**Kick-off: six-axis laser welding robot**

Our customers weld sheet-metal frames and boxes by hand. They need a six-axis hollow-wrist robot arm that carries a fibre-laser welding head along the seams, delivered on its pedestal with head and dress pack. We plan 120 a year.

**Performance**
- Payload 25 kg at the flange, welding head included; reach 1,831 mm from the vertical axis to the wrist centre.
- Static tool moment: 50 N m about forearm roll and wrist bend, 30 N m about the flange axis.
- Speed: 180°/s on the three main axes, 360°/s on forearm roll and wrist bend, 600°/s at the flange.
- Travel of the bare arm: 300° at the waist, ±180° forearm roll, ±120° wrist bend, ±240° flange.
- Repeatability ±0.05 mm at the focus.

**Installation**
- Shoulder axis 1.0 to 1.25 m above the floor; floor fixing within 650 mm square; 450 kg at most, complete.
- A clear passage of at least 50 mm through forearm and wrist, for customers who fit other tools.
- The existing cabinet supplies 200 V drive power and 24 V for brakes. Controller, laser source and chiller stand apart.
- The 1,080 nm laser arrives by fibre with a QBH connector. The fibre must not bend tighter than 200 mm radius. Cooling water, compressed air and 20 l/min of argon are available.

**Environment and safety**
- Spatter, fume and grinding dust: IP67 for forearm and wrist, IP54 for the rest.
- On power loss the arm holds its full load, and restarts without homing.
- A runaway waist axis must be stopped mechanically from full speed, load and reach.
- The operator changes the head's protective glass at the machine without opening the optics. The head must stop the laser if it fouls or overheats.

Processes and suppliers are open.

## Design

**What the load asks of each joint**

The worst static case is the arm stretched level with 25 kg held 0.2 m beyond the wrist centre, which is the 50 N m of the brief. With estimated link masses, J2 carries 39 kg at 0.42 m, 29 kg at 0.97 m, 19 kg at 1.5 m, 5 kg at 1.76 m and the payload at 1.96 m: 1.28 kN m. J3 sees about 0.48 kN m in the same way. J1 carries no weight, but turns about 210 kg m².

The reach comes from 75 mm of shoulder offset, an 840 mm upper arm, and a forearm whose wrist centre lies 890 mm ahead of J3 and 215 mm above it: 75 + 840 + √(890² + 215²) = 1,831 mm.

**One arm on one side, and no balancer**

A forked upper arm would have to straddle the J2 motor, which ends 205 mm left of the centre plane while the arm's shoulder face lies 115 mm to the right. That is a fork over 320 mm wide. A single arm on the right avoids it, and the motor goes under a cover on the left.

A balancer would allow a smaller J2 motor. The 2 kW motor gives 6.4 × 141 × 0.8 = 722 N m, too little without one. The 3 kW motor gives 12 × 141 × 0.8 = 1,354 N m and holds the arm unaided. The margin is a thin 5%, and harness and dress pack draw on it. I leave the balancer out for now, but if the weighed arm needs more than 1,354 N m, J2 must get one or a larger motor.

**Keeping the waist and the forearm hollow**

A J1 motor on the axis would block the harness. It stands 90 mm aside and drives a 27 : 93 spur pair round a 62 mm cable tube, then a hollow cycloidal reducer.

For the wrist, the J5 and J6 motors could sit in the elbow and drive through nested tubes. Two tubes of 4 mm wall with 2 mm gaps round a 60 mm pipe reach 84 mm. The J4 shaft round them, with its present 15 mm wall, would need a bearing of about 118 mm bore instead of 90. I put both motors in a swelling on the forearm's left side. The price is four cables that must cross J4.

**Why the fibre stays outside**

The passage is 57 mm wide, but a fibre at 200 mm radius needs 200 × 2.09 = 419 mm of length to turn 120°. From the forearm's mouth to the flange there are 185 mm. The process lines therefore run outside the arm, in a 28 mm conduit to which the argon hose is tied.

**Torque and speed, axis by axis**

| Axis | Ratio | Rated / peak, N m | Motor speed at joint speed |
|---|---|---|---|
| J1 | 123 | 630 / 1,576 | 4,310 rpm at 210°/s |
| J2 | 141 | 1,354 / 3,060 | 4,935 rpm at 210°/s |
| J3 | 105 | 538 / 1,344 | 4,640 rpm at 265°/s |
| J4 | 61 | 69 / 173 | 4,250 rpm at 420°/s |
| J5 | 67 | 59 / 148 | 4,670 rpm at 420°/s |
| J6 | 42 | 40 / 99 | 5,000 rpm at 720°/s |

The main motors may run at 5,000 rpm and the wrist motors at 6,000. The controller limits J2 to its reducer's 3,060 N m. With the arm level, that peak and the weight ahead of J1 tilt J1's main bearing with about 3.2 kN m, against 3.92 allowed. With it upright, its inertia also pushes with 2.1 kN, 0.23 m above the bearing, which makes 3.6. Folded poses have yet to be worked out, and J2's peak lowered if they pass 3.92.

J6's drive also turns when J5 moves. At both top speeds its motor would need 5,000 + 1,167 rpm, so the controller must hold one axis back slightly. At the brief's speeds it needs 5,170.

**Gears and bearings in the wrist**

J5 and J6 each use an 18 : 40 spur pair, a shaft, a disc coupling and a bought hypoid set. J6 adds a bevel pair round the passage. The wrist turns in one crossed-roller bearing on one side. Four spring dowels on a 51 mm circle hold the J5 ring: 148 N m / (4 × 25.5 mm) = 1.45 kN each, against 5.6 kN in single shear.

J4 runs in two angular-contact bearings, back to back. A sprung scissor gear takes up the play of its 21 : 85 pair.

Our spur gears stay as hobbed after hardening. Pairs on fixed centres therefore get a tenth of a module of backlash for growth in the quench.

**Stopping a runaway waist**

A lug on the turret meets a 36 mm pin of soft S355 in the base. The pin gives way at 36³ / 6 × 345 = 2.7 kN m. It must take the arm's ½ × 210 × 3.67² = 1.4 kJ, and the push of a motor that is still driven: 1,576 N m over the 0.33 rad that the turret turns on, or 0.5 kJ. It does so by bending about 41°, and is then replaced. A 32 mm pin would take only 1.8 of 2.2 kJ before the lug slid over its end.

Base and turret are ductile iron, so that socket and lug outlast the pin. S355 may have a tensile strength of up to 630 MPa, so as the pin hardens it can reach 36³ / 6 × 630 = 4.9 kN m, which puts 4.9 / 0.065 = 75 kN on the lug. That is 30 mm wide and bends at 75,000 × 11 / (20 × 30² / 6) = 275 MPa. A soft grade yields at 250, so base and turret are cast in one that yields at 320. But the bent pin bears on the lug's lower edge, 10 mm off its middle, and twists it with 75,000 × 10 / (0.23 × 30 × 20²) = 270 MPa of shear, where this iron yields at about 185. The lug must get a larger section, and a test must confirm it.

**Castings, plate and bar at 120 a year**

The links and covers are hollow and curved, and 120 sets a year suit sand casting: ductile iron for base and turret, A356 for the covers and for the links above J2, where it saves swinging mass. This asks for 1° of draft or more, cores that can be held through openings, and milling only where other pieces fit. The upper arm's walls are 10 to 11 mm thick. Its slimmest plain section, about 150 by 128 mm, bears 14 MPa at J2's peak if taken as a box; its rounded corners raise that somewhat.

The pedestal is laser-cut, bent and welded plate. Its top is ground and drilled after welding, so that the foot sits flat. Gear cases in the wrist are milled from 6061, and shafts are turned. Motors, main reducers, hypoid and bevel sets, bearings, seals and optics are bought.

**Cables through six axes**

The harness is clamped below and above J1. Between the clamps 1.5 m hang in a loop in the pedestal, so 168° of turn twists it by about 112° a metre. Free loops pass J2 and J3. Across J4 the four wrist-motor cables go flat, 11 × 2.2 mm, and roll between a drum and the barrel's wall, outside the passage.

**The head**

A 100 mm collimator and a 200 mm focusing lens, both water-cooled, put the focus 15 mm below the nozzle. The protective glass sits in a drawer held by a thumb screw. Without more, the way up to the focusing lens would stand open while the drawer is out, so a second, fixed glass is bonded into the body above it. The beam is under 9 mm wide there, and the glass leaves 16 mm free. An air jet crosses the beam below the drawer, and argon leaves round the beam's orifice. A small board watches heat and scattered light. It holds the laser's interlock line high only while both are in bounds, so that a fault or a broken wire lets it drop.

**Assembly and service**

Base, J1 reducer and tube go on the pedestal first, then the turret. The harness is drawn through and led on as each link is mounted. Forearm and wrist are shimmed on a bench. Covers, J4 pipe, welding head and grease come last. Two pull dowels free the wrist motors as one unit. Pin-gauge holes at each joint serve for mastering.

**Check against the brief**

- Static moments at the wrist: met by calculation for each axis alone, with 69, 59 and 40 N m rated; forearm roll also carries its off-centre drives, roughly 10 N m. With wrist-bend and flange moments at once, the bevel pair can add 30 / 2.5 = 12 N m to J5. Its motor holds these 62 N m at rest with 62 / 67 = 0.93 N m, but can't lift them continuously. Payload at full reach: to be tested, since J2's 5% margin rests on estimated link masses and leaves out harness and dress pack.
- Reach: met, 1,831 mm.
- Speed: met at the brief's figures, with J5 and J6 together too.
- Travel: met by the bare arm, at 336°, ±200°, ±140° and ±270°. The fitted dress pack allows less, so each cell needs its own limits.
- Repeatability: missed by calculation, and to be tested. At the focus, 415 mm from J6, bevel backlash gives 0.12 mm and the spur pair 0.11 mm, together 0.23 mm against a band of 0.10 mm, wherever the load doesn't hold the teeth to one flank. J6's gears must be sprung against play like J4's spur pair; how the bevel and hypoid pairs can be has to be worked out. J1's spur pair, J4's gearhead and J5's gears aren't sprung, so their play must be checked against the same band.
- Shoulder height: met, 1,125 mm. Floor fixing: met, 560 mm square.
- Mass: met on estimate, 384 kg.
- Passage: met, 57 mm; the welding head's bracket covers its flange end.
- Supply, connector and gases: met, with 200 V motors, 24 V brakes, a QBH receiver, and fittings for water, air and argon.
- Fibre radius: missed. The conduit rises only about 90 mm above the connector before it turns down into it, which is tighter than 200 mm. So are its quarter turns at the floor and at the elbow, each within 150 mm. All three bends must be led wider. The one above the connector is a half turn and needs at least 200 mm of height and 400 mm of width, which may cost wrist travel.
- IP67: missed as drawn. J4's cable slot opens the forearm to the elbow, whose grommet closes round the whole bundle and leaves gaps between the cables; it must seal each one. IP54: not shown at the turret, where the motor cover stands about 3 mm off without a seal. That gap needs a gasket, and the grommets of turret and upper arm, which are like the elbow's, must seal each cable too. Both are to be tested after that.
- Power loss: met by calculation; J2's brake holds 16 × 141 = 2,256 N m against 1,280, and those of J3 to J6 hold 840, 91, 100 and 62 against 480, 60, 62 and 30. Four cells keep the encoder counts.
- Waist stop: the pin absorbs a runaway by calculation, 1.9 kJ with the drive still pushing; the lug must be enlarged, then pin, lug and socket are to be tested. The bearings aren't shown to bear it yet: J1's takes up to 75 kN sideways, and with the arm stretched J2's takes up to 75 × 0.17 = 12.8 kN m of tilt. J3's takes about two fifths of that tilt, J4's a fifth, and J5's and J6's the payload's 3 kN at 0.2 and 0.15 m. The makers of all six must confirm that they hold the arm through such a stop. The other axes have only software limits.
- Glass change: met. One thumb screw frees the drawer at the machine, and the fixed glass above it keeps the optics closed. Laser interlock: to be tested, with a fouled glass, with heat and with a broken wire.

Other weak spots remain. The J4 bearings' peak load, estimated at 16 kN against a 25 kN static rating, needs testing. In the head, column and bracket both locate the two optical blocks, and the motor cover seats on four faces at once; both depend on accurate milling. Tools to ISO 9409 need an adapter.

To the buyer: the model that follows still lacks four changes: J6's sprung gears, the fibre's wider bends, a larger stop lug, and the seals at elbow, upper arm and turret. All hold up its release. So do the proofs of the waist stop and the laser interlock, which come first, as people could be hurt there.

design.py (build123d, millimetres) builds the pieces and their assembly, and ends with product, the parts list, where each made piece names the folder of its shop programs. Its other words: bodies: what moves as one, the first standing still; joins: how the copies of a body hold; joints: a tree, each at 0 in the pose drawn; couples: gears, screws, belts and cables; cables: drawn only; order: each copy with the way it comes from, and how far; show: about six seconds of the product at work; stands: false if it is held, hung or bolted down; mounted: what a wall, door or bench holds; yearly: how many are made in a year; spec: the ratings, loads, sizes and flows of such a product; drives: what moves each axis; tools: tool points with their payload. Part 1 of 6:

FILE: design.py
"""Six-axis laser welding robot: a 25 kg hollow-wrist arm of 1831 mm reach, on its pedestal, with welding head and dress pack.

Each link is drawn in its own frame: x forward, y to the robot's left, z up, with the upper arm upright and the forearm level.
Round pieces are drawn about z."""

from bisect import bisect
from functools import cache
from itertools import accumulate
from math import acos, atan2, copysign, cos, degrees, hypot, inf, pi, radians, sin, sqrt, tan
from typing import NamedTuple

from build123d import *


# ---------------------------------------------------------------- Axes

PEDESTAL_H = 700
SHOULDER_X, SHOULDER_Z = 75, 425
UPPER_ARM = 840
ELBOW_RISE = 215
WRIST_X = 890
FLANGE_X = 90
POSE = {"J1": -4, "J2": 27, "J3": 7, "J4": -20, "J5": -36, "J6": 16.5}
# J1 has a mechanical stop; the other axes are kept in their ranges by the controller's safety-rated limits.
LIMITS = {"J1": (-168, 168), "J2": (-100, 160), "J3": (-200, 70), "J4": (-200, 200), "J5": (-140, 140), "J6": (-270, 270)}

FLOOR = Location()
BASE = Pos(0, 0, PEDESTAL_H) * Rot(0, 0, -90)
TURRET = BASE * Rot(0, 0, POSE["J1"])
ARM = TURRET * Pos(SHOULDER_X, 0, SHOULDER_Z) * Rot(0, POSE["J2"], 0)
ELBOW = ARM * Pos(0, 0, UPPER_ARM) * Rot(0, POSE["J3"], 0)
FOREARM = ELBOW * Pos(0, 0, ELBOW_RISE) * Rot(POSE["J4"], 0, 0)
WRIST = FOREARM * Pos(WRIST_X, 0, 0) * Rot(0, POSE["J5"], 0)
HEAD = WRIST * Pos(FLANGE_X, 0, 0) * Rot(POSE["J6"], 0, 0)

FRONT, REAR, LEFT, RIGHT, UP, DOWN = (1, 0, 0), (-1, 0, 0), (0, 1, 0), (0, -1, 0), (0, 0, 1), (0, 0, -1)
ORIGIN = (0, 0, 0)
STANDING = (Align.CENTER, Align.CENTER, Align.MIN)

# ---------------------------------------------------------------- Standards and shared features

SLIP = 0.06  # a pilot is this much under its recess
RUN = 0.05  # gap in the bearings of bought units
TIGHT = 0.02  # a press fit's interference
SHRUNK = 0.03  # that of a hub which is warmed and shrunk on
JOURNAL = 0.01  # a shaft's oversize in a ball bearing, k5
CLAMP_GAP = 0.5  # a piece that clamps a bearing's ring stands so far off the piece that it is screwed to; liquid gasket fills the gap
LEAD = 0.5  # lead-in chamfer of seats and spigots
DRAFT = 1.5
SHEET_CORNER = 3
ON_SET_CENTRES, ON_FIXED_CENTRES, LAPPED = 0.02, 0.05, 0.004  # in modules
SEAL_LEAD = (2.25, 6)  # radial rise and length of the cone over which a buried lip seal goes on, DIN 3760
PITCH = {3: 0.5, 4: 0.7, 5: 0.8, 6: 1, 8: 1.25, 10: 1.5, 12: 1.75, 16: 2}
CLEARANCE = {3: 3.4, 4: 4.5, 5: 5.5, 6: 6.6, 8: 9, 10: 11, 12: 13.5, 16: 18}
COUNTERBORE = {3: 6.5, 4: 8, 5: 9.5, 6: 11, 8: 14, 10: 18, 12: 20, 16: 34}
CAP_HEAD = {3: (5.5, 2.5), 4: (7, 3), 5: (8.5, 4), 6: (10, 5), 8: (13, 6), 10: (16, 8), 12: (18, 10), 16: (24, 14)}  # ISO 4762: head, key
BUTTON_HEAD = {3: (5.7, 1.65, 2), 4: (7.6, 2.2, 2.5), 5: (9.5, 2.75, 3), 6: (10.5, 3.3, 4)}  # ISO 7380: head, height, key
KEYS = {9: (3, 1.8, 1.4), 12: (4, 2.5, 1.8), 14: (5, 3, 2.3), 17: (5, 3, 2.3), 19: (6, 3.5, 2.8), 24: (8, 4, 3.3)}  # DIN 6885 by shaft: width, depth in shaft, in hub


def facing(way, point=ORIGIN):
    """The plane through a point that looks along a way."""
    return Plane(point, x_dir=LEFT if abs(way[0]) > 0.7 else FRONT, z_dir=way)


def at(point, way=UP, turn=0):
    return facing(way, point).location * Rot(0, 0, turn)


def polar(r, angle):
    return r * cos(radians(angle)), r * sin(radians(angle))


def spaced(count, first=0):
    return [first + k * 360 / count for k in range(count)]


def circle_of(centre, way, pcd, angles):
    return [tuple(facing(way, centre).from_local_coords(polar(pcd / 2, a))) for a in angles]


class Holes(NamedTuple):
    """Like holes, drilled against "way" from their mouths. sink: depth of a counterbore or spot face; above: metal that may stand over the mouth."""
    mouths: list
    way: tuple
    d: float
    depth: float
    thread: int = 0
    blind: bool = False
    sink_d: float = 0
    sink: float = 0
    above: float = 0
    fine: float = 0

    def pitch(self):
        return self.fine or PITCH.get(self.thread, 0)

    def seats(self, lift=0):
        return [at(p, self.way) * Pos(0, 0, lift - self.sink) for p in self.mouths]

    def drilled(self):
        """Depth of the drill's full diameter."""
        return self.depth + (3 * self.pitch() if self.blind else 0)


def passing(mouths, way, size, depth, sink=0, above=0):
    return Holes(mouths, way, CLEARANCE[size], depth, 0, False, COUNTERBORE[size] if sink or above else 0, sink, above)


def tapped(mouths, way, size, depth, blind=True, above=0):
    return Holes(mouths, way, size, depth, size, blind, above=above)


class Pin(NamedTuple):
    """ISO 2338, or ISO 8735 with a thread to pull it by: pressed into one piece, and a slip fit in the other."""
    d: int
    length: int
    thread: int = 0

    def tight(self, mouths, way):
        return Holes(mouths, way, self.d - TIGHT, self.length / 2 + 1, blind=True)

    def slip(self, mouths, way):
        return Holes(mouths, way, self.d + 0.03, self.length / 2 + 1, blind=True)


DOWEL, LINK_DOWEL, LONG_DOWEL = Pin(5, 12), Pin(8, 16), Pin(6, 40, 4)


def zero_hole(mouth, way):
    """For mastering: a two-pin gauge enters the holes on both sides of a joint when that stands at zero"""
    return Holes([mouth], way, 4, 4, blind=True, above=2)


class ScrewPlug(NamedTuple):
    """DIN 906."""
    d: int
    pitch: float
    length: float


OUTLET_PLUG, HUB_PLUG = ScrewPlug(8, 1, 8), ScrewPlug(16, 1.5, 10)


def nipple_seat(mouth, way):
    """A spot face with the thread for a grease nipple."""
    return tapped([mouth], way, 6, 9)._replace(sink_d=11, sink=1.5)


def grease_outlet(mouth, way, length):
    """A drilled way with the thread for a plug."""
    return Holes([mouth], way, OUTLET_PLUG.d - OUTLET_PLUG.pitch, length, blind=True), tapped([mouth], way, OUTLET_PLUG.d, OUTLET_PLUG.length + 3, above=1)._replace(fine=OUTLET_PLUG.pitch)


def half_section(points):
    return Face(Wire.make_polygon([(r, 0, z) for r, z in points]))


def drill(*patterns):
    """Cuts holes into the part that is being built; blind ones end in the drill's point."""
    for holes in patterns:
        r, top = holes.d / 2, holes.above + 0.01
        mouth = [(holes.sink_d / 2, top), (holes.sink_d / 2, -holes.sink), (r, -holes.sink)] if holes.sink_d else [(r, top)]
        core = (holes.d - holes.pitch()) / 2
        pilot = [(core, -holes.depth), (core, -holes.drilled())] if holes.thread and holes.blind else []
        tip = -holes.drilled() - (0.6 * core if holes.blind else 0)
        cutter = Solid.revolve(half_section([(0, top), *mouth, (r, -holes.depth), *pilot, (0, tip)]), 360, Axis.Z)
        with Locations(*[at(p, holes.way) for p in holes.mouths]):
            add(cutter, mode=Mode.SUBTRACT)


def drilled(casting, *patterns):
    with BuildPart() as piece:
        add(casting)
        drill(*patterns)
    return piece.part


class Bore(NamedTuple):
    """A stepped seat, cut against "way" from its mouth: (diameter, depth) from the widest step down."""
    mouth: tuple
    way: tuple
    steps: list
    above: float = 0


def bore(*seats):
    """Cuts stepped seats with a lead-in at each step."""
    for seat in seats:
        wide = seat.steps[0][0] / 2 + LEAD
        points, level = [(0, seat.above + 0.01), (wide, seat.above + 0.01)], 0
        for d, depth in seat.steps:
            points += [(d / 2 + LEAD, -level), (d / 2, -level - LEAD), (d / 2, -depth)]
            level = depth
        with Locations(at(seat.mouth, seat.way)):
            add(Solid.revolve(half_section([*points, (0, -level)]), 360, Axis.Z), mode=Mode.SUBTRACT)


class Steps(NamedTuple):
    """A turned piece from z = start: its outside and its bore as (diameter, up to z); a bore of 0 is solid. seal_end: -1 or 1 if a lip seal goes on over its start or its end."""
    start: float
    outside: list
    inside: list = ()
    seal_end: int = 0

    def side(self, steps, sign):
        """One side's points with rising z, its outer corners chamfered."""
        points, z0 = [], self.start
        for k, (d, z1) in enumerate(steps):
            for z, other, inward in ((z0, k - 1, 1), (z1, k + 1, -1)):
                rise = sign * (d - steps[other][0]) / 2 if 0 <= other < len(steps) else LEAD * 4
                edge = min(LEAD, rise / 2) if d and rise > 0 else 0
                ramp = [(d / 2, z + inward * LEAD)] * (0 < edge < 0.05)  # up to a press fit
                if sign > 0 and inward == -self.seal_end and not 0 <= other < len(steps):
                    ramp = [(d / 2 - SEAL_LEAD[0], z), (d / 2, z + inward * SEAL_LEAD[1])][::inward]
                points += ramp or ([(d / 2 - sign * edge, z), (d / 2, z + inward * edge)][::inward] if edge else [(d / 2, z)])
            z0 = z1
        return points

    def profile(self):
        inside = self.inside or [(0, self.outside[-1][1])]
        return half_section(self.side(self.outside, 1) + self.side(inside, -1)[::-1])


def hull(circles, shrink=0):
    """The outline round circles (u, v, r), listed anticlockwise: arcs joined by their common tangents."""
    circles = [(u, v, r - shrink) for u, v, r in circles]
    pairs = list(zip(circles, circles[1:] + circles[:1]))
    normals = [atan2(b[1] - a[1], b[0] - a[0]) - acos((a[2] - b[2]) / hypot(b[0] - a[0], b[1] - a[1])) for a, b in pairs]
    rim = lambda c, angle: Vector(c[0] + c[2] * cos(angle), c[1] + c[2] * sin(angle))
    edges = []
    for k, (a, b) in enumerate(pairs):
        before, after = normals[k - 1], normals[k]
        edges += [Edge.make_three_point_arc(rim(a, before), rim(a, before + (after - before) % (2 * pi) / 2), rim(a, after)), Edge.make_line(rim(a, after), rim(b, after))]
    return Face(Wire(edges))


def polygon(points):
    return Face(Wire.make_polygon(points))


def block(x, y, z):
    return Solid.make_box(x[1] - x[0], y[1] - y[0], z[1] - z[0], Plane((x[0], y[0], z[0])))


def boss(top, way, d, height, draft=DRAFT):
    """A round boss that widens from its top back into the work."""
    return Solid.make_cone(d / 2 + height * tan(radians(draft)), d / 2, height, facing(way, top).offset(-height))


def even(rows, count):
    """Rows at even steps, on curves through the given ones that never overshoot them."""
    steps = [hypot(b[0] - a[0], max(abs(v - u) for u, v in zip(a[1:], b[1:]))) for a, b in zip(rows, rows[1:])]
    rates = [[(v - u) / h for u, v in zip(a, b)] for a, b, h in zip(rows, rows[1:], steps)]
    slopes = [rates[0], *([2 * p * q / (p + q) if p * q > 0 else 0 for p, q in zip(a, b)] for a, b in zip(rates, rates[1:])), rates[-1]]
    out = []
    for i in range(count):
        s, k = i * sum(steps) / (count - 1), 0
        while k < len(steps) - 1 and s > steps[k]:
            s, k = s - steps[k], k + 1
        t, h = s / steps[k], steps[k]
        out.append([(1 + 2 * t) * (1 - t) ** 2 * a + t * (1 - t) ** 2 * h * p + t * t * (3 - 2 * t) * b + t * t * (t - 1) * h * q
                    for a, b, p, q in zip(rows[k], rows[k + 1], slopes[k], slopes[k + 1])])
    return out


class Gear(NamedTuple):
    module: float
    teeth: float
    play: float = ON_FIXED_CENTRES

    def thinning(self):
        return self.play * self.module

    def radius(self, modules=0):
        return self.module * (self.teeth / 2 + modules)

    def half_angle(self, r):
        """Half a tooth's angle at a radius, on a 20 degree involute."""
        base, involute = self.radius() * cos(radians(20)), lambda a: tan(a) - a
        return (pi * self.module / 2 - self.thinning()) / (2 * self.radius()) + involute(radians(20)) - involute(acos(base / max(r, base)))

    def outline(self):
        """All teeth, the first on +x."""
        root, tip = self.radius(-1.25), self.radius(1)
        foot = max(root, self.radius() * cos(radians(20)))
        edges = []
        for k in range(self.teeth):
            spot = lambda r, side, k=k: Vector(r * cos(a := 2 * pi * k / self.teeth + side * self.half_angle(r)), r * sin(a))
            flank = lambda side: [spot(r, side) for r in (foot, (foot + tip) / 2, tip)]
            edges += [Edge.make_three_point_arc(*flank(-1)), Edge.make_three_point_arc(spot(tip, -1), spot(tip, 0), spot(tip, 1)), Edge.make_three_point_arc(*flank(1)[::-1])]
            edges += [Edge.make_line(spot(root, side), spot(foot, side)) for side in (-1, 1) if foot > root]
            edges.append(Edge.make_line(spot(root, 1), spot(root, -1, k + 1)))
        return Face(Wire(edges))


def centres(a, b):
    return a.radius() + b.radius()


def meshed(pinion, wheel, toward, wheel_turn):
    """The turn of a pinion that stands at an angle "toward" from a wheel."""
    return toward + 180 + 180 / pinion.teeth + (toward - wheel_turn) * wheel.teeth / pinion.teeth


def cut_teeth(gear, z0, z1):
    """Cuts the tooth gaps into the blank that is being built."""
    rim = Face(Wire.make_circle(gear.radius(2)), [gear.outline().outer_wire()])
    extrude(Plane.XY.offset(z0) * rim, z1 - z0, dir=UP, mode=Mode.SUBTRACT)


def cut_keyway(shaft, z0, z1):
    """A hub's keyway, on +x."""
    width, _, depth = KEYS[shaft]
    add(block((0, shaft / 2 + depth), (-width / 2, width / 2), (z0, z1)), mode=Mode.SUBTRACT)


def key_shape(shaft, z, length, slip=0.0):
    """A round-ended key, or its pocket, on the +x side of a shaft."""
    width, depth, hub = KEYS[shaft]
    plan = hull([(0, z - (length - width) / 2, width / 2), (0, z + (length - width) / 2, width / 2)], slip / 2)
    return Solid.extrude(facing(FRONT, (shaft / 2 - depth, 0, 0)) * plan, (int(depth + hub), 0, 0))


# ---------------------------------------------------------------- Bought standard parts
# Lip seals are drawn as fitted, without the oversize of case and lip
# Fixed faces of the grease rooms that have no O-ring take liquid gasket on a land of 3 or more; plugs, fittings and screws that enter them or a water way take thread sealant
# A grease room is filled to four fifths with its outlet open, and is run warm before that is plugged, so that no pressure stands on its seals
# Screws are class 12.9 where they carry a link, and take thread locker. Those reach over two diameters into the A356 castings, which the foundry delivers in T6,
# and are tightened there as class 8.8: M5 6, M6 10 and M8 25 N m
# A face that seats and clamps a bearing at once is finished to suit the measured bearing and its shim, 0.02 tight

class Ring(NamedTuple):
    """A bearing or lip seal: bore, outside and width."""
    d: float
    od: float
    width: float

    def name(self):
        return f"{self.d} x {self.od} x {self.width}"


B6001, B6006, HK1512 = Ring(12, 28, 8), Ring(30, 55, 13), Ring(15, 21, 12)
T30202, T32004, PINION_SEAL = Ring(15, 35, 11.75), Ring(20, 42, 15), Ring(22, 35, 7)
J4_BEARING, J5_BEARING, J6_BEARING = Ring(90, 115, 13), Ring(60, 90, 13), Ring(80, 96, 8)
TUBE_SEAL, SHAFT_SEAL, J2_SEAL, MOTOR_SEAL = Ring(70, 85, 8), Ring(30, 47, 7), Ring(35, 52, 7), Ring(12, 22, 7)
J4_REAR_SEAL, J4_FRONT_SEAL, J5_SEAL, J6_REAR_SEAL, J6_FRONT_SEAL = Ring(95, 110, 9), Ring(100, 120, 12), Ring(65, 80, 7), Ring(60, 72, 6), Ring(80, 95, 8)


@cache
def make_bearing_ring(size, outer):
    pitch, middle = (size.d + size.od) / 4, size.width / 2
    ridge = min((size.od - size.d) / 9, size.width / 4)
    land, edge, sign = (pitch - ridge / 2 + RUN, size.od / 2, -1) if outer else (pitch - ridge / 2, size.d / 2, 1)
    with BuildPart() as ring:
        revolve(half_section([(edge + sign * 0.3, 0), (land, 0), (land, middle - ridge), (land + ridge, middle), (land, middle + ridge), (land, size.width),
                              (edge + sign * 0.3, size.width), (edge, size.width - 0.3), (edge, 0.3)]), Axis.Z)
        if outer:
            with Locations((0, 0, 0.2), (0, 0, size.width - 0.2)):
                Cylinder(pitch + ridge, 0.4, mode=Mode.SUBTRACT)  # the shields lie below the faces
    return ring.part


@cache
def make_taper_ring(size, outer):
    """A tapered roller bearing's cup, whose back lies on z = 0, or its cone with the rollers, whose back lies on z = width."""
    bore_r, r, cup = size.d / 2, size.od / 2, round(0.82 * size.width)
    room = r - bore_r
    race = lambda z: r - room * (0.38 - 0.23 * z / cup)
    if outer:
        section = [(race(0), 0), (r - 0.3, 0), (r, 0.3), (r, cup), (race(cup), cup)]
    else:
        section = [(bore_r + 0.3, 0), (bore_r + 0.3 * room, 0), (race(0.6) - RUN, 0.6), (race(cup) - RUN, cup), (bore_r + 0.45 * room, cup + 0.5),
                   (bore_r + 0.45 * room, size.width), (bore_r + 0.3, size.width), (bore_r, size.width - 0.3), (bore_r, 0.3)]
    with BuildPart() as ring:
        revolve(half_section(section), Axis.Z)
    return ring.part


def make_needle_ring(size, outer):
    """A drawn cup with its two lips, or the cage of needles in it."""
    r, race, lip = size.od / 2, size.od / 2 - 1, size.d / 2 + 0.8
    if outer:
        section = [(lip, 0), (r - LEAD, 0), (r, LEAD), (r, size.width - LEAD), (r - LEAD, size.width), (lip, size.width), (lip, size.width - 1), (race, size.width - 1), (race, 1), (lip, 1)]
    else:
        section = [(size.d / 2, 1 + RUN), (race - RUN, 1 + RUN), (race - RUN, size.width - 1 - RUN), (size.d / 2, size.width - 1 - RUN)]
    with BuildPart() as ring:
        revolve(half_section(section), Axis.Z)
    return ring.part


@cache
def make_lip_seal(size):
    """The air side lies on z = 0."""
    room = (size.od - size.d) / 2
    shape = [(0.93, 0), (1, 0.1), (1, 0.9), (0.93, 1), (0.74, 1), (0.74, 0.28), (0.36, 0.28), (0.36, 0.9), (0.2, 0.9), (0, 0.72), (0.2, 0.28), (0.2, 0)]
    with BuildPart() as seal:
        revolve(half_section([(size.d / 2 + a * room, b * size.width) for a, b in shape]), Axis.Z)
    return seal.part


@cache
def make_o_ring(d, cord):
    with BuildPart() as ring:
        Torus((d + cord) / 2, cord / 2)
    return ring.part


FACE_CORD, GROOVE_W, GROOVE_DEPTH = 3, 4, 2.4  # O-rings between faces: squeezed a fifth, in a groove three quarters full


def face_groove(d, z, depth):
    """The section of the groove for an O-ring of bore d, from a face at z."""
    return [((d + FACE_CORD + side * GROOVE_W) / 2, z + sunk) for side, sunk in ((-1, 0), (-1, depth), (1, depth), (1, 0))]


def make_screw_plug(size):
    with BuildPart() as plug:
        revolve(Steps(-size.length, [(size.d, 0)]).profile(), Axis.Z)
        with BuildSketch():
            RegularPolygon(size.d / 4, 6, major_radius=False)
        extrude(amount=-size.length / 2, mode=Mode.SUBTRACT)
    return plug.part


@cache
def make_screw(standard, d, length):
    with BuildPart() as screw:
        shank = [(0, -length), (0.4 * d, -length), (d / 2, 0.1 * d - length)]
        if standard == "ISO4762":
            (head, key), top = CAP_HEAD[d], d
            crown = [(d / 2, 0), (head / 2, 0), (head / 2, 0.9 * d), (head / 2 - 0.1 * d, d)]
        elif standard == "ISO7380":
            head, top, key = BUTTON_HEAD[d]
            crown = [(d / 2, 0), (head / 2, 0), (head / 2, 0.15 * top), (0.42 * head, 0.6 * top), (0.25 * head, top)]
        elif standard == "ISO10642":
            key, top, crown = BUTTON_HEAD[d][2], 0, [(d / 2, -0.62 * d), (1.12 * d, 0)]
        else:
            key, top, crown = d / 2, 0, [(d / 2, 0)]
        revolve(half_section([*shank, *crown, (0, top)]), Axis.Z)
        with BuildSketch(Plane.XY.offset(top)):
            RegularPolygon(key / 2, 6, major_radius=False)
        extrude(amount=-0.4 * d, mode=Mode.SUBTRACT)
    return screw.part


DOG_SCREW, DOG = (6, 8), (4, 1.5)  # ISO 4028 M6x8 with its short dog: diameter and length


def make_dog_screw():
    """Its shoulder lies on z = 0."""
    d, length = DOG_SCREW
    with BuildPart() as screw:
        revolve(Steps(-DOG[1], [(DOG[0], 0), (d, length - DOG[1])]).profile(), Axis.Z)
        with BuildSketch(Plane.XY.offset(length - DOG[1])):
            RegularPolygon(d / 4, 6, major_radius=False)
        extrude(amount=-0.4 * d, mode=Mode.SUBTRACT)
    return screw.part


@cache
def make_washer(d, od, thickness):
    with BuildPart() as washer:
        with BuildSketch():
            Circle(od / 2)
            Circle(d / 2, mode=Mode.SUBTRACT)
        extrude(amount=thickness)
    return washer.part


FOOT_WASHER, CUP_WASHER, PINION_WASHER, SHAFT_WASHER, EARTH_WASHER = (17, 30, 3), (8.4, 16, 1.6), (3.2, 12, 1), (4.3, 16, 1.5), (5.3, 10, 0.6)
HUB_WASHERS = {12: (13, 24, 2.5), 10: (10.5, 20, 2)}
KEY_L = {12: 16, 14: 20, 17: 32}  # by shaft
GROMMET_HOLE, GROMMET_BORE, GROMMET_D, GROMMET_H, GROMMET_SQUEEZE = 34, 22, 44, 8, 0.8


def make_key(shaft):
    with BuildPart() as key:
        add(key_shape(shaft, 0, KEY_L[shaft]))
    return key.part


@cache
def make_dowel(pin):
    with BuildPart() as dowel:
        revolve(Steps(0, [(pin.d, pin.length)]).profile(), Axis.Z)
        if pin.thread:
            drill(tapped([(0, 0, pin.length)], UP, pin.thread, pin.d))
    return dowel.part


# Slotted spring pin ISO 8752, heavy duty: it grips plain drilled holes in both pieces
SPRING_PIN_D = 4  # nominal diameter: that of the drilled hole
SPRING_PIN_L = 16  # length
SPRING_PIN_WALL = 0.8  # wall thickness
SPRING_PIN_CHAMFER = 0.75  # length of the tapered ends
SPRING_PIN_SLOT = 0.48  # slot width, fitted


def make_spring_pin_pin():
    with BuildPart() as pin:
        with Locations((0, 0, -SPRING_PIN_L / 2)):
            Cylinder(SPRING_PIN_D / 2, SPRING_PIN_L)
            chamfer(pin.edges().filter_by(GeomType.CIRCLE), SPRING_PIN_CHAMFER, 0.5 * SPRING_PIN_WALL)
            Cylinder(SPRING_PIN_D / 2 - SPRING_PIN_WALL, SPRING_PIN_L, mode=Mode.SUBTRACT)
        with Locations((0, -SPRING_PIN_D / 2, -SPRING_PIN_L / 2)):
            Box(SPRING_PIN_SLOT, SPRING_PIN_D, SPRING_PIN_L, mode=Mode.SUBTRACT)
    return pin.part


def make_grommet():
    """It grips the harness on each side of J2 and J3."""
    with BuildPart() as grommet:
        revolve(Steps(-10, [(GROMMET_HOLE + GROMMET_SQUEEZE, 0), (GROMMET_D, GROMMET_H)], [(GROMMET_BORE, GROMMET_H)]).profile(), Axis.Z)
    return grommet.part


HARNESS_D, HARNESS_RISE, HARNESS_CLAMP_PITCH, HARNESS_CLAMP_W = 44, 35, 30, 24
HARNESS_CLAMP_TAPS = tapped([(side * HARNESS_CLAMP_PITCH / 2, 0, 0) for side in (-1, 1)], DOWN, 6, 12)


def make_harness_clamp():
    """It grips the whole harness below and above J1; its foot lies on z = 0, and the harness runs along y."""
    with BuildPart() as clamp:
        with BuildSketch(Plane.XZ):
            with Locations((0, HARNESS_RISE)):
                Circle(HARNESS_D / 2 + 5)
                Rectangle(HARNESS_D + 10, HARNESS_RISE, align=(Align.CENTER, Align.MAX))
                Circle(HARNESS_D / 2, mode=Mode.SUBTRACT)
        extrude(amount=HARNESS_CLAMP_W / 2, both=True)
        drill(HARNESS_CLAMP_TAPS)
    return clamp.part


def make_grease_nipple():
    """DIN 71412 A, M6."""
    with BuildPart() as nipple:
        revolve(half_section([(1, -5.5), (2.4, -5.5), (3, -4.9), (3, 3), (2.45, 4.4), (2.45, 5.8), (3.25, 6.8), (3.25, 7.9), (1.6, 10.5), (0, 10.5), (0, 3), (1, 3)]), Axis.Z)
        with BuildSketch():
            RegularPolygon(3.5, 6, major_radius=False)
            Circle(1, mode=Mode.SUBTRACT)
        extrude(amount=3)
    return nipple.part


# ---------------------------------------------------------------- Servo motors

class Motor(NamedTuple):
    """The flange's face lies on z = 0, the keyed shaft points to +z and the sockets to +x."""
    size: float
    length: float
    flange: float
    pilot: float
    pcd: float
    screw: int
    shaft: int
    reach: float
    shoulder: float
    end_screw: int
    plug: float
    seal: Ring = None  # an oil seal in its nose

    def stations(self):
        """Where the stator and the brake end."""
        return -round(0.62 * self.length), -round(0.82 * self.length)

    def corners(self, centre=ORIGIN, way=UP):
        return circle_of(centre, way, self.pcd, spaced(4, 45))

    def holes(self):
        return passing(self.corners((0, 0, -self.flange)), DOWN, self.screw, self.flange)

    def end_hole(self):
        return tapped([(0, 0, self.reach)], UP, self.end_screw, 3 * self.end_screw)

    def sockets(self):
        """Power and brake on the stator, signals on the encoder."""
        stator, brake = self.stations()
        return (at((self.size / 2, 0.17 * self.size, stator + self.plug), FRONT), at((0.42 * self.size, -0.17 * self.size, (brake - self.length) / 2), FRONT))

    def octagon(self, z, scale=1.0):
        half, flat = scale * self.size / 2, self.pcd / sqrt(2) - CAP_HEAD[self.screw][0] - self.size / 2
        cut = min(flat, half * 0.65)
        return polygon([(half, -cut, z), (half, cut, z), (cut, half, z), (-cut, half, z), (-half, cut, z), (-half, -cut, z), (-cut, -half, z), (cut, -half, z)])


LARGE_PLUG, SMALL_PLUG = 24, 11
J2_MOTOR = Motor(130, 240, 13, 110, 145, 8, 24, 50, 4, 6, LARGE_PLUG)
MAIN_MOTOR = Motor(100, 200, 10, 95, 115, 6, 19, 45, 4, 6, LARGE_PLUG)
WRIST_MOTOR = Motor(60, 135, 8, 50, 70, 5, 9, 24, 12, 3, SMALL_PLUG, MOTOR_SEAL)
PILOT_H = 3


def add_socket(place, plug):
    with Locations(place * Pos(0, 0, -6)):
        Cylinder(plug / 3, 6 + plug / 3, align=STANDING)


@cache
def make_motor_stator(motor):
    end, _ = motor.stations()
    with BuildPart() as stator:
        with BuildSketch():
            RectangleRounded(motor.size, motor.size, motor.size / 14)
        extrude(amount=-motor.flange)
        extrude(motor.octagon(-motor.flange), -end - motor.flange, dir=DOWN)
        Cylinder((motor.pilot - SLIP) / 2, PILOT_H, align=STANDING)
        add_socket(motor.sockets()[0], motor.plug)
        journal, cavity = (motor.shaft + 3) / 2 + RUN, 0.26 * motor.size + 0.5
        revolve(half_section([(0, PILOT_H), (journal, PILOT_H), (journal, -20), (cavity, -20), (cavity, end + 12), (journal, end + 12), (journal, end), (0, end)]), Axis.Z, mode=Mode.SUBTRACT)
        if motor.seal:
            bore(Bore((0, 0, PILOT_H), UP, [(motor.seal.od, motor.seal.width)]))
        drill(motor.holes())
    return stator.part


@cache
def make_motor_brake(motor):
    start, end = motor.stations()
    with BuildPart() as brake:
        extrude(motor.octagon(start, 0.97), start - end, dir=DOWN)
        revolve(half_section([(0, start), (0.33 * motor.size, start), (0.33 * motor.size, start - 8), (motor.shaft / 2 + 2, start - 8), (motor.shaft / 2 + 2, end), (0, end)]), Axis.Z, mode=Mode.SUBTRACT)
    return brake.part


@cache
def make_motor_encoder(motor):
    _, start = motor.stations()
    with BuildPart() as encoder:
        extrude(motor.octagon(start, 0.84), motor.length + start, dir=DOWN)
        chamfer(encoder.edges().group_by(Axis.Z)[0], motor.size / 25)
        add_socket(motor.sockets()[1], SMALL_PLUG)
        with Locations((0, 0, start - 12)):
            Cylinder(0.25 * motor.size, 12, align=STANDING, mode=Mode.SUBTRACT)
    return encoder.part


@cache
def make_motor_rotor(motor):
    """Shaft with its key, magnets, brake disc and code disc."""
    stator, brake = motor.stations()
    journal = motor.shaft + 3
    with BuildPart() as rotor:
        revolve(Steps(brake - 8, [(0.45 * motor.size, brake - 6), (journal, stator - 7), (0.62 * motor.size, stator - 2), (journal, stator + 12 + RUN), (0.52 * motor.size, -20 - RUN),
                                  (journal, motor.shoulder), (motor.shaft - 0.02, motor.reach)]).profile(), Axis.Z)
        length = min(motor.reach - motor.shoulder - 2, 22)
        add(key_shape(motor.shaft, motor.shoulder + (12 if length == 22 else length / 2 + 1), length - 2, 0.02))
        drill(motor.end_hole())
    return rotor.part


@cache
def make_plug(size):
    """An angled plug: it goes on its socket along z, and its lead leaves along y."""
    with BuildPart() as plug:
        Box(size, size, size, align=STANDING)
        fillet(plug.edges().filter_by(Axis.Z), size / 5)
        with Locations(at((0, 0, 0.55 * size), LEFT)):
            Cylinder(0.36 * size, size, align=STANDING)
        Cylinder(size / 3, size / 3, align=STANDING, mode=Mode.SUBTRACT)
    return plug.part


# ---------------------------------------------------------------- Pedestal

PEDESTAL_W, PEDESTAL_WALL, PEDESTAL_BEND, PEDESTAL_PLATE = 410, 8, 12, 20
TOP_PLATE_T = 19.5  # ground flat after welding
PEDESTAL_SHELL_H = PEDESTAL_H - PEDESTAL_PLATE - TOP_PLATE_T
FLOOR_PLATE_W, FLOOR_PLATE_CORNER, ANCHOR_PITCH, ANCHOR_D = 560, 30, 490, 22
FOOT_PITCH = 300  # four M16
FOOT_POINTS = [(x * FOOT_PITCH / 2, y * FOOT_PITCH / 2) for x in (-1, 1) for y in (-1, 1)]
TOP_PLATE_TAPS = tapped([(x, y, TOP_PLATE_T) for x, y in FOOT_POINTS], UP, 16, TOP_PLATE_T, blind=False)
FOOT_DOWEL_PITCH = 310
TOP_PLATE_DOWEL_HOLES = LINK_DOWEL.tight([(side * FOOT_DOWEL_PITCH / 2, 0, TOP_PLATE_T) for side in (-1, 1)], UP)
PEDESTAL_VENT = 120
HARNESS_WELL = 230  # under the base: the harness hangs through it in a slack loop


def make_floor_plate():
    with BuildPart() as plate:
        with BuildSketch():
            RectangleRounded(FLOOR_PLATE_W, FLOOR_PLATE_W, FLOOR_PLATE_CORNER)
            Circle(PEDESTAL_VENT, mode=Mode.SUBTRACT)
            with GridLocations(ANCHOR_PITCH, ANCHOR_PITCH, 2, 2):
                Circle(ANCHOR_D / 2, mode=Mode.SUBTRACT)
        extrude(amount=PEDESTAL_PLATE)
    return plate.part


def make_pedestal_shell():
    """One of two channels, welded edge to edge."""
    with BuildPart() as shell:
        with BuildSketch():
            RectangleRounded(PEDESTAL_W, PEDESTAL_W, PEDESTAL_BEND + PEDESTAL_WALL)
            RectangleRounded(PEDESTAL_W - 2 * PEDESTAL_WALL, PEDESTAL_W - 2 * PEDESTAL_WALL, PEDESTAL_BEND, mode=Mode.SUBTRACT)
            Rectangle(2 * PEDESTAL_W, PEDESTAL_W, align=(Align.CENTER, Align.MIN), mode=Mode.SUBTRACT)
        extrude(amount=PEDESTAL_SHELL_H)
    return shell.part


def make_top_plate():
    with BuildPart() as plate:
        with BuildSketch():
            RectangleRounded(PEDESTAL_W, PEDESTAL_W, PEDESTAL_BEND + PEDESTAL_WALL)
            Circle(HARNESS_WELL / 2, mode=Mode.SUBTRACT)
        extrude(amount=TOP_PLATE_T)
        drill(TOP_PLATE_TAPS, TOP_PLATE_DOWEL_HOLES)
    return plate.part


# ---------------------------------------------------------------- Base

FOOT_W, FOOT_H = 343, 22
BASE_H, BASE_WALL, BASE_DECK = 166, 18, 22
CONE_R0, CONE_R1 = 155, 128
PANEL_Z, PANEL_DEPTH = (28, 130), 10  # the flat recess in the front of the cone
BOX_X, BOX_W, BOX_H, BOX_WALL = -250, 224, 148, 14  # the connector box
DECK_SEAT = BASE_H - BASE_DECK + 2
J1_PILOT, J1_CASE_PCD = 170, 200
TUBE_D, TUBE_BORE, TUBE_FLANGE, TUBE_PCD, TUBE_TOP = 70, 62, 100, 86, 258
FOOT_HOLES = passing([(x, y, FOOT_H) for x, y in FOOT_POINTS], UP, 16, FOOT_H, sink=2)
J1_CASE_HOLES = passing(circle_of((0, 0, DECK_SEAT), DOWN, J1_CASE_PCD, spaced(12, 15)), DOWN, 12, BASE_H - DECK_SEAT, above=3)
J1_PILOT_BORE = Bore((0, 0, BASE_H), UP, [(J1_PILOT, 7), (TUBE_D + SLIP, BASE_DECK)])
TUBE_SEAT = Bore((0, 0, BASE_H - BASE_DECK), DOWN, [(TUBE_FLANGE + 4, 2)])
TUBE_LEAD = 2  # length of the 30 degree lead-in for the tube's O-ring
TUBE_TAPS = tapped(circle_of((0, 0, DECK_SEAT), DOWN, TUBE_PCD, spaced(4, 45)), DOWN, 5, 8)
J1_INLET_Z, J1_INLET_R = BASE_H - 8, 129.5  # the grease goes in under the reducer, on the left
J1_NIPPLE = tapped([(0, J1_INLET_R, J1_INLET_Z)], LEFT, 6, 8, above=1)
J1_GREASE_WAY = Holes(J1_NIPPLE.mouths, LEFT, 5, J1_INLET_R - J1_PILOT / 2 + 12, blind=True)
PLATE_POINTS = [(y, z) for y in (-103, 103) for z in (24, 74, 124)]
PLATE_TAPS = tapped([(BOX_X, y, z) for y, z in PLATE_POINTS], REAR, 5, 12)
FOOT_DOWEL_HOLES = LINK_DOWEL.slip([(0, side * FOOT_DOWEL_PITCH / 2, 0) for side in (-1, 1)], DOWN)
BASE_EARTH_TAP = tapped([(-J1_CASE_PCD / 2, 0, BASE_H - BASE_DECK)], DOWN, 5, 10)
BASE_CLAMP_X = -160
BASE_CLAMP_HOLES = passing([(BASE_CLAMP_X, x, BOX_H) for x, _, _ in HARNESS_CLAMP_TAPS.mouths], UP, 6, BOX_WALL)
BASE_ZERO = zero_hole((-J1_INLET_R, 0, J1_INLET_Z), REAR)
# J1's end stop: just past each end of the range a lug on the turret meets a ductile pin, which stands in a socket on the left of the ductile iron base. The pin bends at 2.7 to 4.9 kN m,
# so it takes the 1.4 kJ of full speed, reach and load, and 0.5 kJ from a motor that still pushes, within 42 degrees, with 75 kN at most on the lug, and is then replaced
STOP_ANGLE, STOP_R, STOP_D, STOP_DEPTH, STOP_RISE, STOP_BOSS_R = 112, 174, 36, 80, 88, 36
STOP_SEAT = Rot(0, 0, STOP_ANGLE) * Pos(STOP_R, 0, BASE_H)
STOP_PAD = [(0, 0, STOP_BOSS_R), (-40, 42, 12), (-72, 0, 28)]
STOP_SOCKET = Bore(tuple(STOP_SEAT.position), UP, [(STOP_D + 0.1, STOP_DEPTH)])
STOP_PIN = Steps(-STOP_DEPTH, [(STOP_D, STOP_RISE)])
STOP_GROOVE_D, STOP_GROOVE_W, STOP_GROOVE_Z = 33, 6.4, -65  # a set screw keeps the pin
STOP_LOCK_TAP = tapped([(*polar(STOP_R + STOP_BOSS_R + 1.5, STOP_ANGLE), BASE_H + STOP_GROOVE_Z)], (*polar(1, STOP_ANGLE), 0), 6, 21, blind=False, above=1)


def cone_radius(z):
    return CONE_R0 + (CONE_R1 - CONE_R0) * z / BASE_H


def front_flat(depth, z0, z1):
    """What lies in front of a flat, sunk so deep in the cone."""
    side = polygon([(cone_radius(z0) - depth, -100, z0), (200, -100, z0), (200, -100, z1), (cone_radius(z1) - depth, -100, z1)])
    return Solid.extrude(side, (0, 200, 0))


def base_skin(stock=0.0, panel=True):
    with BuildPart() as skin:
        with Locations((0, 0, -stock)):
            Cone(cone_radius(-stock), cone_radius(BASE_H + stock), BASE_H + 2 * stock, align=STANDING)
        if panel:
            add(front_flat(PANEL_DEPTH, *PANEL_Z), mode=Mode.SUBTRACT)
        with BuildSketch(Plane.XY.offset(-stock)):
            RectangleRounded(FOOT_W + 2 * stock * tan(radians(2)), FOOT_W + 2 * stock * tan(radians(2)), 22)
        extrude(amount=FOOT_H + stock, taper=2)
        for angle in spaced(4, 45):  # ribs toward the bolts
            loft([Rot(0, 0, angle) * Pos(x, 0, z) * hull([(-30, 0, r), (0, 0, r)]) for x, z, r in ((160, FOOT_H - 4, 20), (116, BASE_H - 8, 16))])
        loft([STOP_SEAT * Pos(0, 0, z) * hull(STOP_PAD, z * tan(radians(DRAFT))) for z in (-BASE_H - stock, stock)])
        add(connector_box(stock))
    return skin.part


def connector_box(stock):
    side = lambda z: BOX_W / 2 - z * tan(radians(DRAFT))
    with BuildPart() as box:
        with BuildSketch(facing(FRONT, (BOX_X - stock, 0, 0))) as end:
            Polygon((-side(-stock), -stock), (side(-stock), -stock), (side(BOX_H), BOX_H), (-side(BOX_H), BOX_H), align=None)
            fillet(end.vertices().group_by(Axis.Y)[-1], 14)
        extrude(amount=stock - BOX_X - 60)
    return box.part


def base_room(stock=0.0):
    """Open below, and to the rear through the connector box."""
    with BuildPart() as room:
        with Locations((0, 0, -stock)):
            Cone(cone_radius(-stock) - BASE_WALL, cone_radius(BASE_H - BASE_DECK) - BASE_WALL, BASE_H - BASE_DECK + stock, align=STANDING)
        add(front_flat(PANEL_DEPTH + 9, -stock - 1, BASE_H), mode=Mode.SUBTRACT)
        with BuildSketch(facing(FRONT, (BOX_X - stock, 0, BOX_H / 2))):
            RectangleRounded(BOX_W - 2 * BOX_WALL - 4, BOX_H - 2 * BOX_WALL, 12)
        extrude(amount=stock - BOX_X - 40)
    return room.part


def make_base():
    with BuildPart() as base:
        add(base_skin())
        add(base_room(), mode=Mode.SUBTRACT)
        bore(J1_PILOT_BORE, TUBE_SEAT, STOP_SOCKET)
        with Locations((0, 0, DECK_SEAT)):
            Cone((TUBE_D + SLIP) / 2 + TUBE_LEAD * tan(radians(30)), (TUBE_D + SLIP) / 2, TUBE_LEAD, align=STANDING, mode=Mode.SUBTRACT)
        drill(FOOT_HOLES, FOOT_DOWEL_HOLES, J1_CASE_HOLES, TUBE_TAPS, PLATE_TAPS, J1_GREASE_WAY, J1_NIPPLE, BASE_EARTH_TAP, BASE_CLAMP_HOLES, BASE_ZERO, STOP_LOCK_TAP)
    return base.part


def make_stop_pin():
    with BuildPart() as pin:
        revolve(STOP_PIN.profile(), Axis.Z)
        with BuildSketch(Plane.XY.offset(STOP_GROOVE_Z)):
            Circle(STOP_D)
            Circle(STOP_GROOVE_D / 2, mode=Mode.SUBTRACT)
        extrude(amount=STOP_GROOVE_W / 2, both=True, mode=Mode.SUBTRACT)
    return pin.part


# The connector plate, with its sockets and the encoders' cells
PLATE_T, PLATE_W, PLATE_H, PLATE_CORNERS = 5, 218, 140, (10, 2, 6)  # corners: outline, sockets, cell box
PLATE = at((BOX_X, 0, BOX_H / 2), REAR)
SOCKET_SIZE, SOCKET_CUT, SOCKET_PITCH, SOCKET_LEVERS = (43, 113), (35, 84), (32, 103), (57, 66)  # Han 16 B bulkhead housings
SOCKET_U, SOCKET_V = -41.5, (34, -34)  # they lie one over the other, with 11 between their levers
CELL_BOX_U, CELL_BOX_W, CELL_BOX_CUT, CELL_BOX_PITCH = 57, 82, 66, 74
CELL_D, CELL_L = 26, 50  # IEC LR14
SOCKET_POINTS = [(SOCKET_U + a * SOCKET_PITCH[1] / 2, v + b * SOCKET_PITCH[0] / 2) for v in SOCKET_V for a in (-1, 1) for b in (-1, 1)]
CELL_BOX_POINTS = [(CELL_BOX_U + a * CELL_BOX_PITCH / 2, b * CELL_BOX_PITCH / 2) for a in (-1, 1) for b in (-1, 1)]
CELL_POINTS = [(a * 15, b * 15) for a in (-1, 1) for b in (-1, 1)]
EARTH_POINT, LUG_T, LUG_TUBE, LUG_END = (CELL_BOX_U, 52), 1.7, 4.8, 15.75
PLATE_HOLES = passing([(y, BOX_H / 2 - z, PLATE_T) for y, z in PLATE_POINTS], UP, 5, PLATE_T)
PLATE_FITTING_TAPS = tapped([(u, v, PLATE_T) for u, v in SOCKET_POINTS + CELL_BOX_POINTS], UP, 4, PLATE_T, blind=False)
EARTH_TAP = tapped([(*EARTH_POINT, PLATE_T)], UP, 5, PLATE_T, blind=False)
FITTING_FLANGE = 4
POWER_CONTACTS, SIGNAL_CONTACTS = (3, 9, 8, 3, 9), (1.6, 5, 6, 6, 12)


def make_connector_plate():
    with BuildPart() as plate:
        with BuildSketch():
            RectangleRounded(PLATE_W, PLATE_H, PLATE_CORNERS[0])
            with Locations(*[(SOCKET_U, v) for v in SOCKET_V]):
                RectangleRounded(*SOCKET_CUT[::-1], PLATE_CORNERS[1], mode=Mode.SUBTRACT)
            with Locations((CELL_BOX_U, 0)):
                RectangleRounded(CELL_BOX_CUT, CELL_BOX_CUT, PLATE_CORNERS[2], mode=Mode.SUBTRACT)
        extrude(amount=PLATE_T)
        drill(PLATE_HOLES, PLATE_FITTING_TAPS, EARTH_TAP)
    return plate.part


def make_base_socket(contacts):
    """contacts: their diameter, pitches and numbers."""
    with BuildPart() as socket:
        with BuildSketch():
            RectangleRounded(*SOCKET_SIZE, 5)
            with GridLocations(*SOCKET_PITCH, 2, 2):
                Circle(CLEARANCE[4] / 2, mode=Mode.SUBTRACT)
        extrude(amount=FITTING_FLANGE)
        with BuildSketch():
            RectangleRounded(SOCKET_SIZE[0], 92, 5)
        extrude(amount=29)
        with BuildSketch(Plane.XY.offset(14)):
            RectangleRounded(*SOCKET_LEVERS, 3)  # the locking levers
        extrude(amount=12)
        with BuildSketch():
            RectangleRounded(SOCKET_CUT[0] - 1, SOCKET_CUT[1] - 1, 3)
        extrude(amount=-20)
        with BuildSketch(Plane.XY.offset(29)):
            RectangleRounded(*SOCKET_CUT, 3)
            with GridLocations(*contacts[1:]):
                Circle(contacts[0] / 2, mode=Mode.SUBTRACT)
        extrude(amount=-14, mode=Mode.SUBTRACT)
    return socket.part


def make_earth_lug():
    """A tubular ring terminal, 4 mm2, M5; its wire leaves along x."""
    with BuildPart() as lug:
        with BuildSketch():
            SlotCenterPoint((3, 0), (6, 0), 8.5)
            Circle(2.65, mode=Mode.SUBTRACT)
        extrude(amount=LUG_T)
        with BuildSketch(Plane.YZ.offset(LUG_END)):
            with Locations((0, LUG_TUBE / 2 + 0.1)):
                Circle(LUG_TUBE / 2)
                Circle(1.55, mode=Mode.SUBTRACT)
        extrude(amount=-8)
    return lug.part


def make_earth_nut():
    """ISO 4032, M5."""
    with BuildPart() as nut:
        with BuildSketch():
            RegularPolygon(4, 6, major_radius=False)
            Circle(2.5, mode=Mode.SUBTRACT)
        extrude(amount=4.7)
    return nut.part


def cell_box_flange():
    with BuildSketch() as flange:
        RectangleRounded(CELL_BOX_W, CELL_BOX_W, 5)
        with GridLocations(CELL_BOX_PITCH, CELL_BOX_PITCH, 2, 2):
            Circle(CLEARANCE[4] / 2, mode=Mode.SUBTRACT)
    return flange.sketch

def make_cell_box():
    with BuildPart() as box:
        extrude(cell_box_flange(), FITTING_FLANGE)
        with BuildSketch():
            RectangleRounded(CELL_BOX_CUT - 1, CELL_BOX_CUT - 1, 6)
        extrude(amount=-CELL_L)
        with Locations(*[(u, v, FITTING_FLANGE - CELL_L) for u, v in CELL_POINTS]):
            Cylinder(CELL_D / 2 + 0.2, CELL_L, align=STANDING, mode=Mode.SUBTRACT)
    return box.part


def make_cell_lid():
    with BuildPart() as lid:
        extrude(cell_box_flange(), FITTING_FLANGE)
    return lid.part


def make_cell():
    with BuildPart() as cell:
        revolve(Steps(0, [(CELL_D, CELL_L - 1.5), (7, CELL_L)]).profile(), Axis.Z)
    return cell.part


# ---------------------------------------------------------------- J1: hollow cycloidal reducer, centre gear and motor cup

J1_CASE_D, J1_CASE_H, J1_CARRIER_D, J1_REDUCER_H = 256, 40, 272, 66
J1_REDUCTION = 36.75
J1_PINION, J1_WHEEL = Gear(1.5, 27, ON_SET_CENTRES), Gear(1.5, 93, ON_SET_CENTRES)
J1_MOTOR_ANGLE = 135
J1_MOTOR_XY = polar(centres(J1_PINION, J1_WHEEL), J1_MOTOR_ANGLE)
J1_BOLT_PCD, J1_BOLT_ANGLES = 236, [a + b for a in spaced(4) for b in (-6, 6)]
J1_INPUT_D, J1_INPUT_BORE, J1_INPUT_TOP, J1_INPUT_PCD = 96, 73, 51, 84
J1_WHEEL_Z = (48, 64)
J1_O_RING, CUP_O_RING = (175, FACE_CORD), (76, FACE_CORD)  # inside the bolt circles
TUBE_O_RING, TUBE_GROOVE = (66, 2.5), (66.2, 5, 8.4)  # diameter, from, to
TURRET_GROOVE = [(0, 0, 81), (*J1_MOTOR_XY, 40)]  # round centre gear and pinion, inside the bolts
J1_CASE_TAPS = tapped(circle_of(ORIGIN, DOWN, J1_CASE_PCD, spaced(12, 15)), DOWN, 12, 18, blind=False)
J1_CARRIER_TAPS = tapped(circle_of((0, 0, J1_REDUCER_H), UP, J1_BOLT_PCD, J1_BOLT_ANGLES), UP, 12, 20, blind=False)
# The pilot centres the turret. Its dowel only clocks it, in a radial slot of the carrier, and is pressed into the turret, so that no press force passes the main bearing
J1_DOWEL_ANGLE, DOWEL_SLOT_L = -45, 10
J1_DOWEL_XY = polar(J1_BOLT_PCD / 2, J1_DOWEL_ANGLE)
J1_DOWEL_SLOT = LINK_DOWEL.slip([(*J1_DOWEL_XY, J1_REDUCER_H)], UP)
J1_INPUT_TAPS = tapped(circle_of((0, 0, J1_INPUT_TOP), UP, J1_INPUT_PCD, spaced(6)), UP, 5, 12)
J1_WHEEL_HOLES = passing(circle_of((0, 0, J1_WHEEL_Z[1]), UP, J1_INPUT_PCD, spaced(6)), UP, 5, J1_WHEEL_Z[1] - J1_INPUT_TOP, sink=5.5)
J1_WHEEL_BLANK = Steps(J1_WHEEL_Z[0], [(2 * J1_WHEEL.radius(1), J1_WHEEL_Z[1])], [(J1_INPUT_D, J1_INPUT_TOP), (J1_INPUT_BORE - 1.5, J1_WHEEL_Z[1])])
CABLE_TUBE = Steps(-6, [(TUBE_FLANGE, 0), (TUBE_D, TUBE_TOP - DECK_SEAT)], [(TUBE_BORE, TUBE_TOP - DECK_SEAT)], seal_end=1)
TUBE_HOLES = passing(circle_of((0, 0, -6), DOWN, TUBE_PCD, spaced(4, 45)), DOWN, 5, 6)
CUP_Z, CUP_D, CUP_DEPTH, CUP_FLANGE, CUP_T, CUP_PCD = 296, 70, 50, 144, 14, 122
# The steady bearing is pressed on the pinion and floats in the cup: the motor locates the pinion.
MOTOR_CUP = Steps(-CUP_DEPTH, [(CUP_D, 0), (CUP_FLANGE, CUP_T)], [(B6006.od, -36), (SHAFT_SEAL.od, -27), (40, CUP_T - 4), (MAIN_MOTOR.pilot, CUP_T)])
CUP_HOLES = Holes(circle_of((0, 0, CUP_T), UP, CUP_PCD, spaced(4)), UP, 10, CUP_T)  # oversize: the cup is slid home at the gear's high spot, backed off 0.05 by a dial on its flange, and clamped
CUP_TAPS = tapped(MAIN_MOTOR.corners((0, 0, CUP_T)), UP, MAIN_MOTOR.screw, CUP_T, blind=False)
J1_PINION_Z = (-83, -65)
J1_PINION_TOP, J1_SOCKET_FLOOR = CUP_T - MAIN_MOTOR.shoulder - 2, CUP_T - MAIN_MOTOR.reach
J1_PINION_BLANK = Steps(J1_PINION_Z[0], [(2 * J1_PINION.radius(1), J1_PINION_Z[1]), (36, -CUP_DEPTH), (B6006.d + JOURNAL, J1_PINION_TOP)], [(0, J1_SOCKET_FLOOR), (MAIN_MOTOR.shaft, J1_PINION_TOP)])
J1_PINION_HOLE = passing([(0, 0, J1_PINION_Z[0])], DOWN, 6, J1_SOCKET_FLOOR - J1_PINION_Z[0], sink=7)
J1_KEYWAY = (J1_PINION_TOP - 26, J1_PINION_TOP)


def make_j1_reducer_case():
    pilot = (J1_PILOT - SLIP) / 2
    with BuildPart() as case:
        revolve(half_section([(75.5, -6), (pilot - 1, -6), (pilot, -5), (pilot, 0), *face_groove(J1_O_RING[0], 0, GROOVE_DEPTH), (J1_CASE_D / 2, 0),
                              (J1_CASE_D / 2 + 4, J1_CASE_H), (112 + RUN, J1_CASE_H), (112 + RUN, 37), (117 + RUN, 32), (112 + RUN, 27), (112 + RUN, 21.5), (75.5, 21.5)]), Axis.Z)
        drill(J1_CASE_TAPS)
    return case.part


def make_j1_reducer_carrier():
    inner, rim, recess = J1_INPUT_D / 2 + RUN, (J1_CARRIER_D - SLIP) / 2, J1_WHEEL.radius(1) + 3
    with BuildPart() as carrier:
        revolve(half_section([(inner, -4), (75, -4), (75, 22), (112, 22), (112, 27), (117, 32), (112, 37), (112, 41), (rim - 3, 41), (rim, 46), (rim, J1_REDUCER_H - 1), (rim - 1, J1_REDUCER_H),
                              (recess, J1_REDUCER_H), (recess, 45), (inner, 45), (inner, 24 + RUN), (inner + 4, 24 + RUN), (inner + 4, 16 - RUN), (inner, 16 - RUN)]), Axis.Z)
        with Locations((*J1_MOTOR_XY, 45)):
            Cylinder(J1_PINION.radius(1) + 3, J1_REDUCER_H, align=STANDING, mode=Mode.SUBTRACT)
        with BuildSketch(Plane.XY.offset(J1_REDUCER_H)):
            with Locations(J1_DOWEL_XY):
                SlotOverall(DOWEL_SLOT_L, J1_DOWEL_SLOT.d, rotation=J1_DOWEL_ANGLE)
        extrude(amount=-J1_DOWEL_SLOT.depth, mode=Mode.SUBTRACT)
        chamfer(carrier.edges(Select.LAST).group_by(Axis.Z)[-1], LEAD)
        drill(J1_CARRIER_TAPS)
    return carrier.part


def make_j1_reducer_input():
    r = (J1_INPUT_D - SLIP) / 2
    with BuildPart() as sleeve:
        revolve(half_section([(J1_INPUT_BORE / 2, 0), (r, 0), (r, 16), (r + 4, 16), (r + 4, 24), (r, 24), (r, J1_INPUT_TOP - 1), (r - 1, J1_INPUT_TOP), (J1_INPUT_BORE / 2, J1_INPUT_TOP)]), Axis.Z)
        drill(J1_INPUT_TAPS)
    return sleeve.part


def make_centre_gear():
    with BuildPart() as gear:
        revolve(J1_WHEEL_BLANK.profile(), Axis.Z)
        cut_teeth(J1_WHEEL, *J1_WHEEL_Z)
        drill(J1_WHEEL_HOLES)
    return gear.part


def make_cable_tube():
    d, z0, z1 = TUBE_GROOVE
    with BuildPart() as tube:
        revolve(CABLE_TUBE.profile(), Axis.Z)
        revolve(half_section([(d / 2, z0), (TUBE_D, z0), (TUBE_D, z1), (d / 2, z1)]), Axis.Z, mode=Mode.SUBTRACT)
        drill(TUBE_HOLES)
    return tube.part


def make_motor_cup():
    with BuildPart() as cup:
        revolve(MOTOR_CUP.profile(), Axis.Z)
        drill(CUP_HOLES, CUP_TAPS)
    return cup.part


def make_turret_o_ring():
    """As it lies in its groove."""
    path = hull(TURRET_GROOVE).outer_wire()
    with BuildPart() as ring:
        with BuildSketch(Plane(path @ 0, z_dir=path % 0)):
            Circle(FACE_CORD / 2)
        sweep(path=path)
    return ring.part


def make_j1_pinion():
    with BuildPart() as pinion:
        revolve(J1_PINION_BLANK.profile(), Axis.Z)
        cut_teeth(J1_PINION, *J1_PINION_Z)
        cut_keyway(MAIN_MOTOR.shaft, *J1_KEYWAY)
        drill(J1_PINION_HOLE)
    return pinion.part


# ---------------------------------------------------------------- J2 and J3: cycloidal reducers

class Reducer(NamedTuple):
    """The case's flange stands on z = 0 and shows as a black ring; the carrier looks along +z, the motor stands behind."""
    od: float
    flange: float
    spigot: float
    reach: float
    case_pcd: float
    case_screws: int
    carrier: float
    pcd: float
    bolts: int
    bolt: int
    ratio: float
    motor: Motor
    seal: Ring

    def face(self):
        return self.flange + 8

    def motor_z(self):
        return -8 - self.motor.reach

    def o_ring(self):
        return self.spigot - 3.2, 2

    def case_holes(self):
        return passing(circle_of((0, 0, self.flange), UP, self.case_pcd, spaced(self.case_screws)), UP, 8, self.flange, sink=8)

    def carrier_taps(self):
        return tapped(circle_of((0, 0, self.face()), UP, self.pcd, spaced(self.bolts)), UP, self.bolt, 21)

    def dowel_hole(self):
        return LINK_DOWEL.tight(circle_of((0, 0, self.face()), UP, self.pcd, [180 / self.bolts]), UP)

    def housing(self, mouth):
        """Seats and holes in the casting that carries case and motor; mouth: the middle of its face, which looks to the right."""
        x, y, z = mouth
        back, wall = (x, y - self.motor_z(), z), -self.motor_z() - self.reach - GREASE_GAP
        return (Bore(mouth, RIGHT, [(self.spigot, self.reach + GREASE_GAP)]), Bore(back, LEFT, [(self.motor.pilot, 4), (self.seal.od, 4 + self.seal.width + 0.5), (self.seal.d + 5, wall + 1)]),
                tapped(circle_of(mouth, RIGHT, self.case_pcd, spaced(self.case_screws)), RIGHT, 8, 20), tapped(self.motor.corners(back, LEFT), LEFT, self.motor.screw, self.motor.screw + 6))


GREASE_GAP, CARRIER_O_RING = 4, (70, FACE_CORD)  # behind the case, and in the carrier's face
J2_REDUCER = Reducer(222, 20, 182, 32, 202, 16, 160, 128, 12, 12, 141, J2_MOTOR, J2_SEAL)
J3_REDUCER = Reducer(176, 40, 140, 30, 158, 12, 122, 96, 10, 10, 105, MAIN_MOTOR, SHAFT_SEAL)
O_RING_Z = -6


def main_bearings(size, r):
    return [p for z in (-size.reach + 12, size.flange / 2) for p in ((r, z - 4), (r + 3, z), (r, z + 4))]


def make_reducer_case(size):
    inner, spigot, groove = size.carrier / 2 + RUN, (size.spigot - SLIP) / 2, size.o_ring()[0] / 2
    with BuildPart() as case:
        revolve(half_section([(inner, -size.reach), *main_bearings(size, inner), (inner, size.flange), (size.od / 2 - 1, size.flange), (size.od / 2, size.flange - 1), (size.od / 2, 0), (spigot, 0),
                              (spigot, O_RING_Z + 1.35), (groove, O_RING_Z + 1.35), (groove, O_RING_Z - 1.35), (spigot, O_RING_Z - 1.35), (spigot, 1 - size.reach), (spigot - 1, -size.reach)]), Axis.Z)
        drill(size.case_holes())
    return case.part


def make_reducer_carrier(size):
    r, inner = (size.carrier - SLIP) / 2, size.seal.d / 2 + RUN
    with BuildPart() as carrier:
        revolve(half_section([(inner, 1 - size.reach), (r, 1 - size.reach), *main_bearings(size, r), (r, size.face() - 1), (r - 1, size.face()),
                              *face_groove(CARRIER_O_RING[0], size.face(), -GROOVE_DEPTH)[::-1], (8, size.face()), (8, 0.5), (inner, 0.5), (inner, -14), (inner + 3, -18), (inner, -22)]), Axis.Z)
        drill(size.carrier_taps(), size.dowel_hole())
    return carrier.part
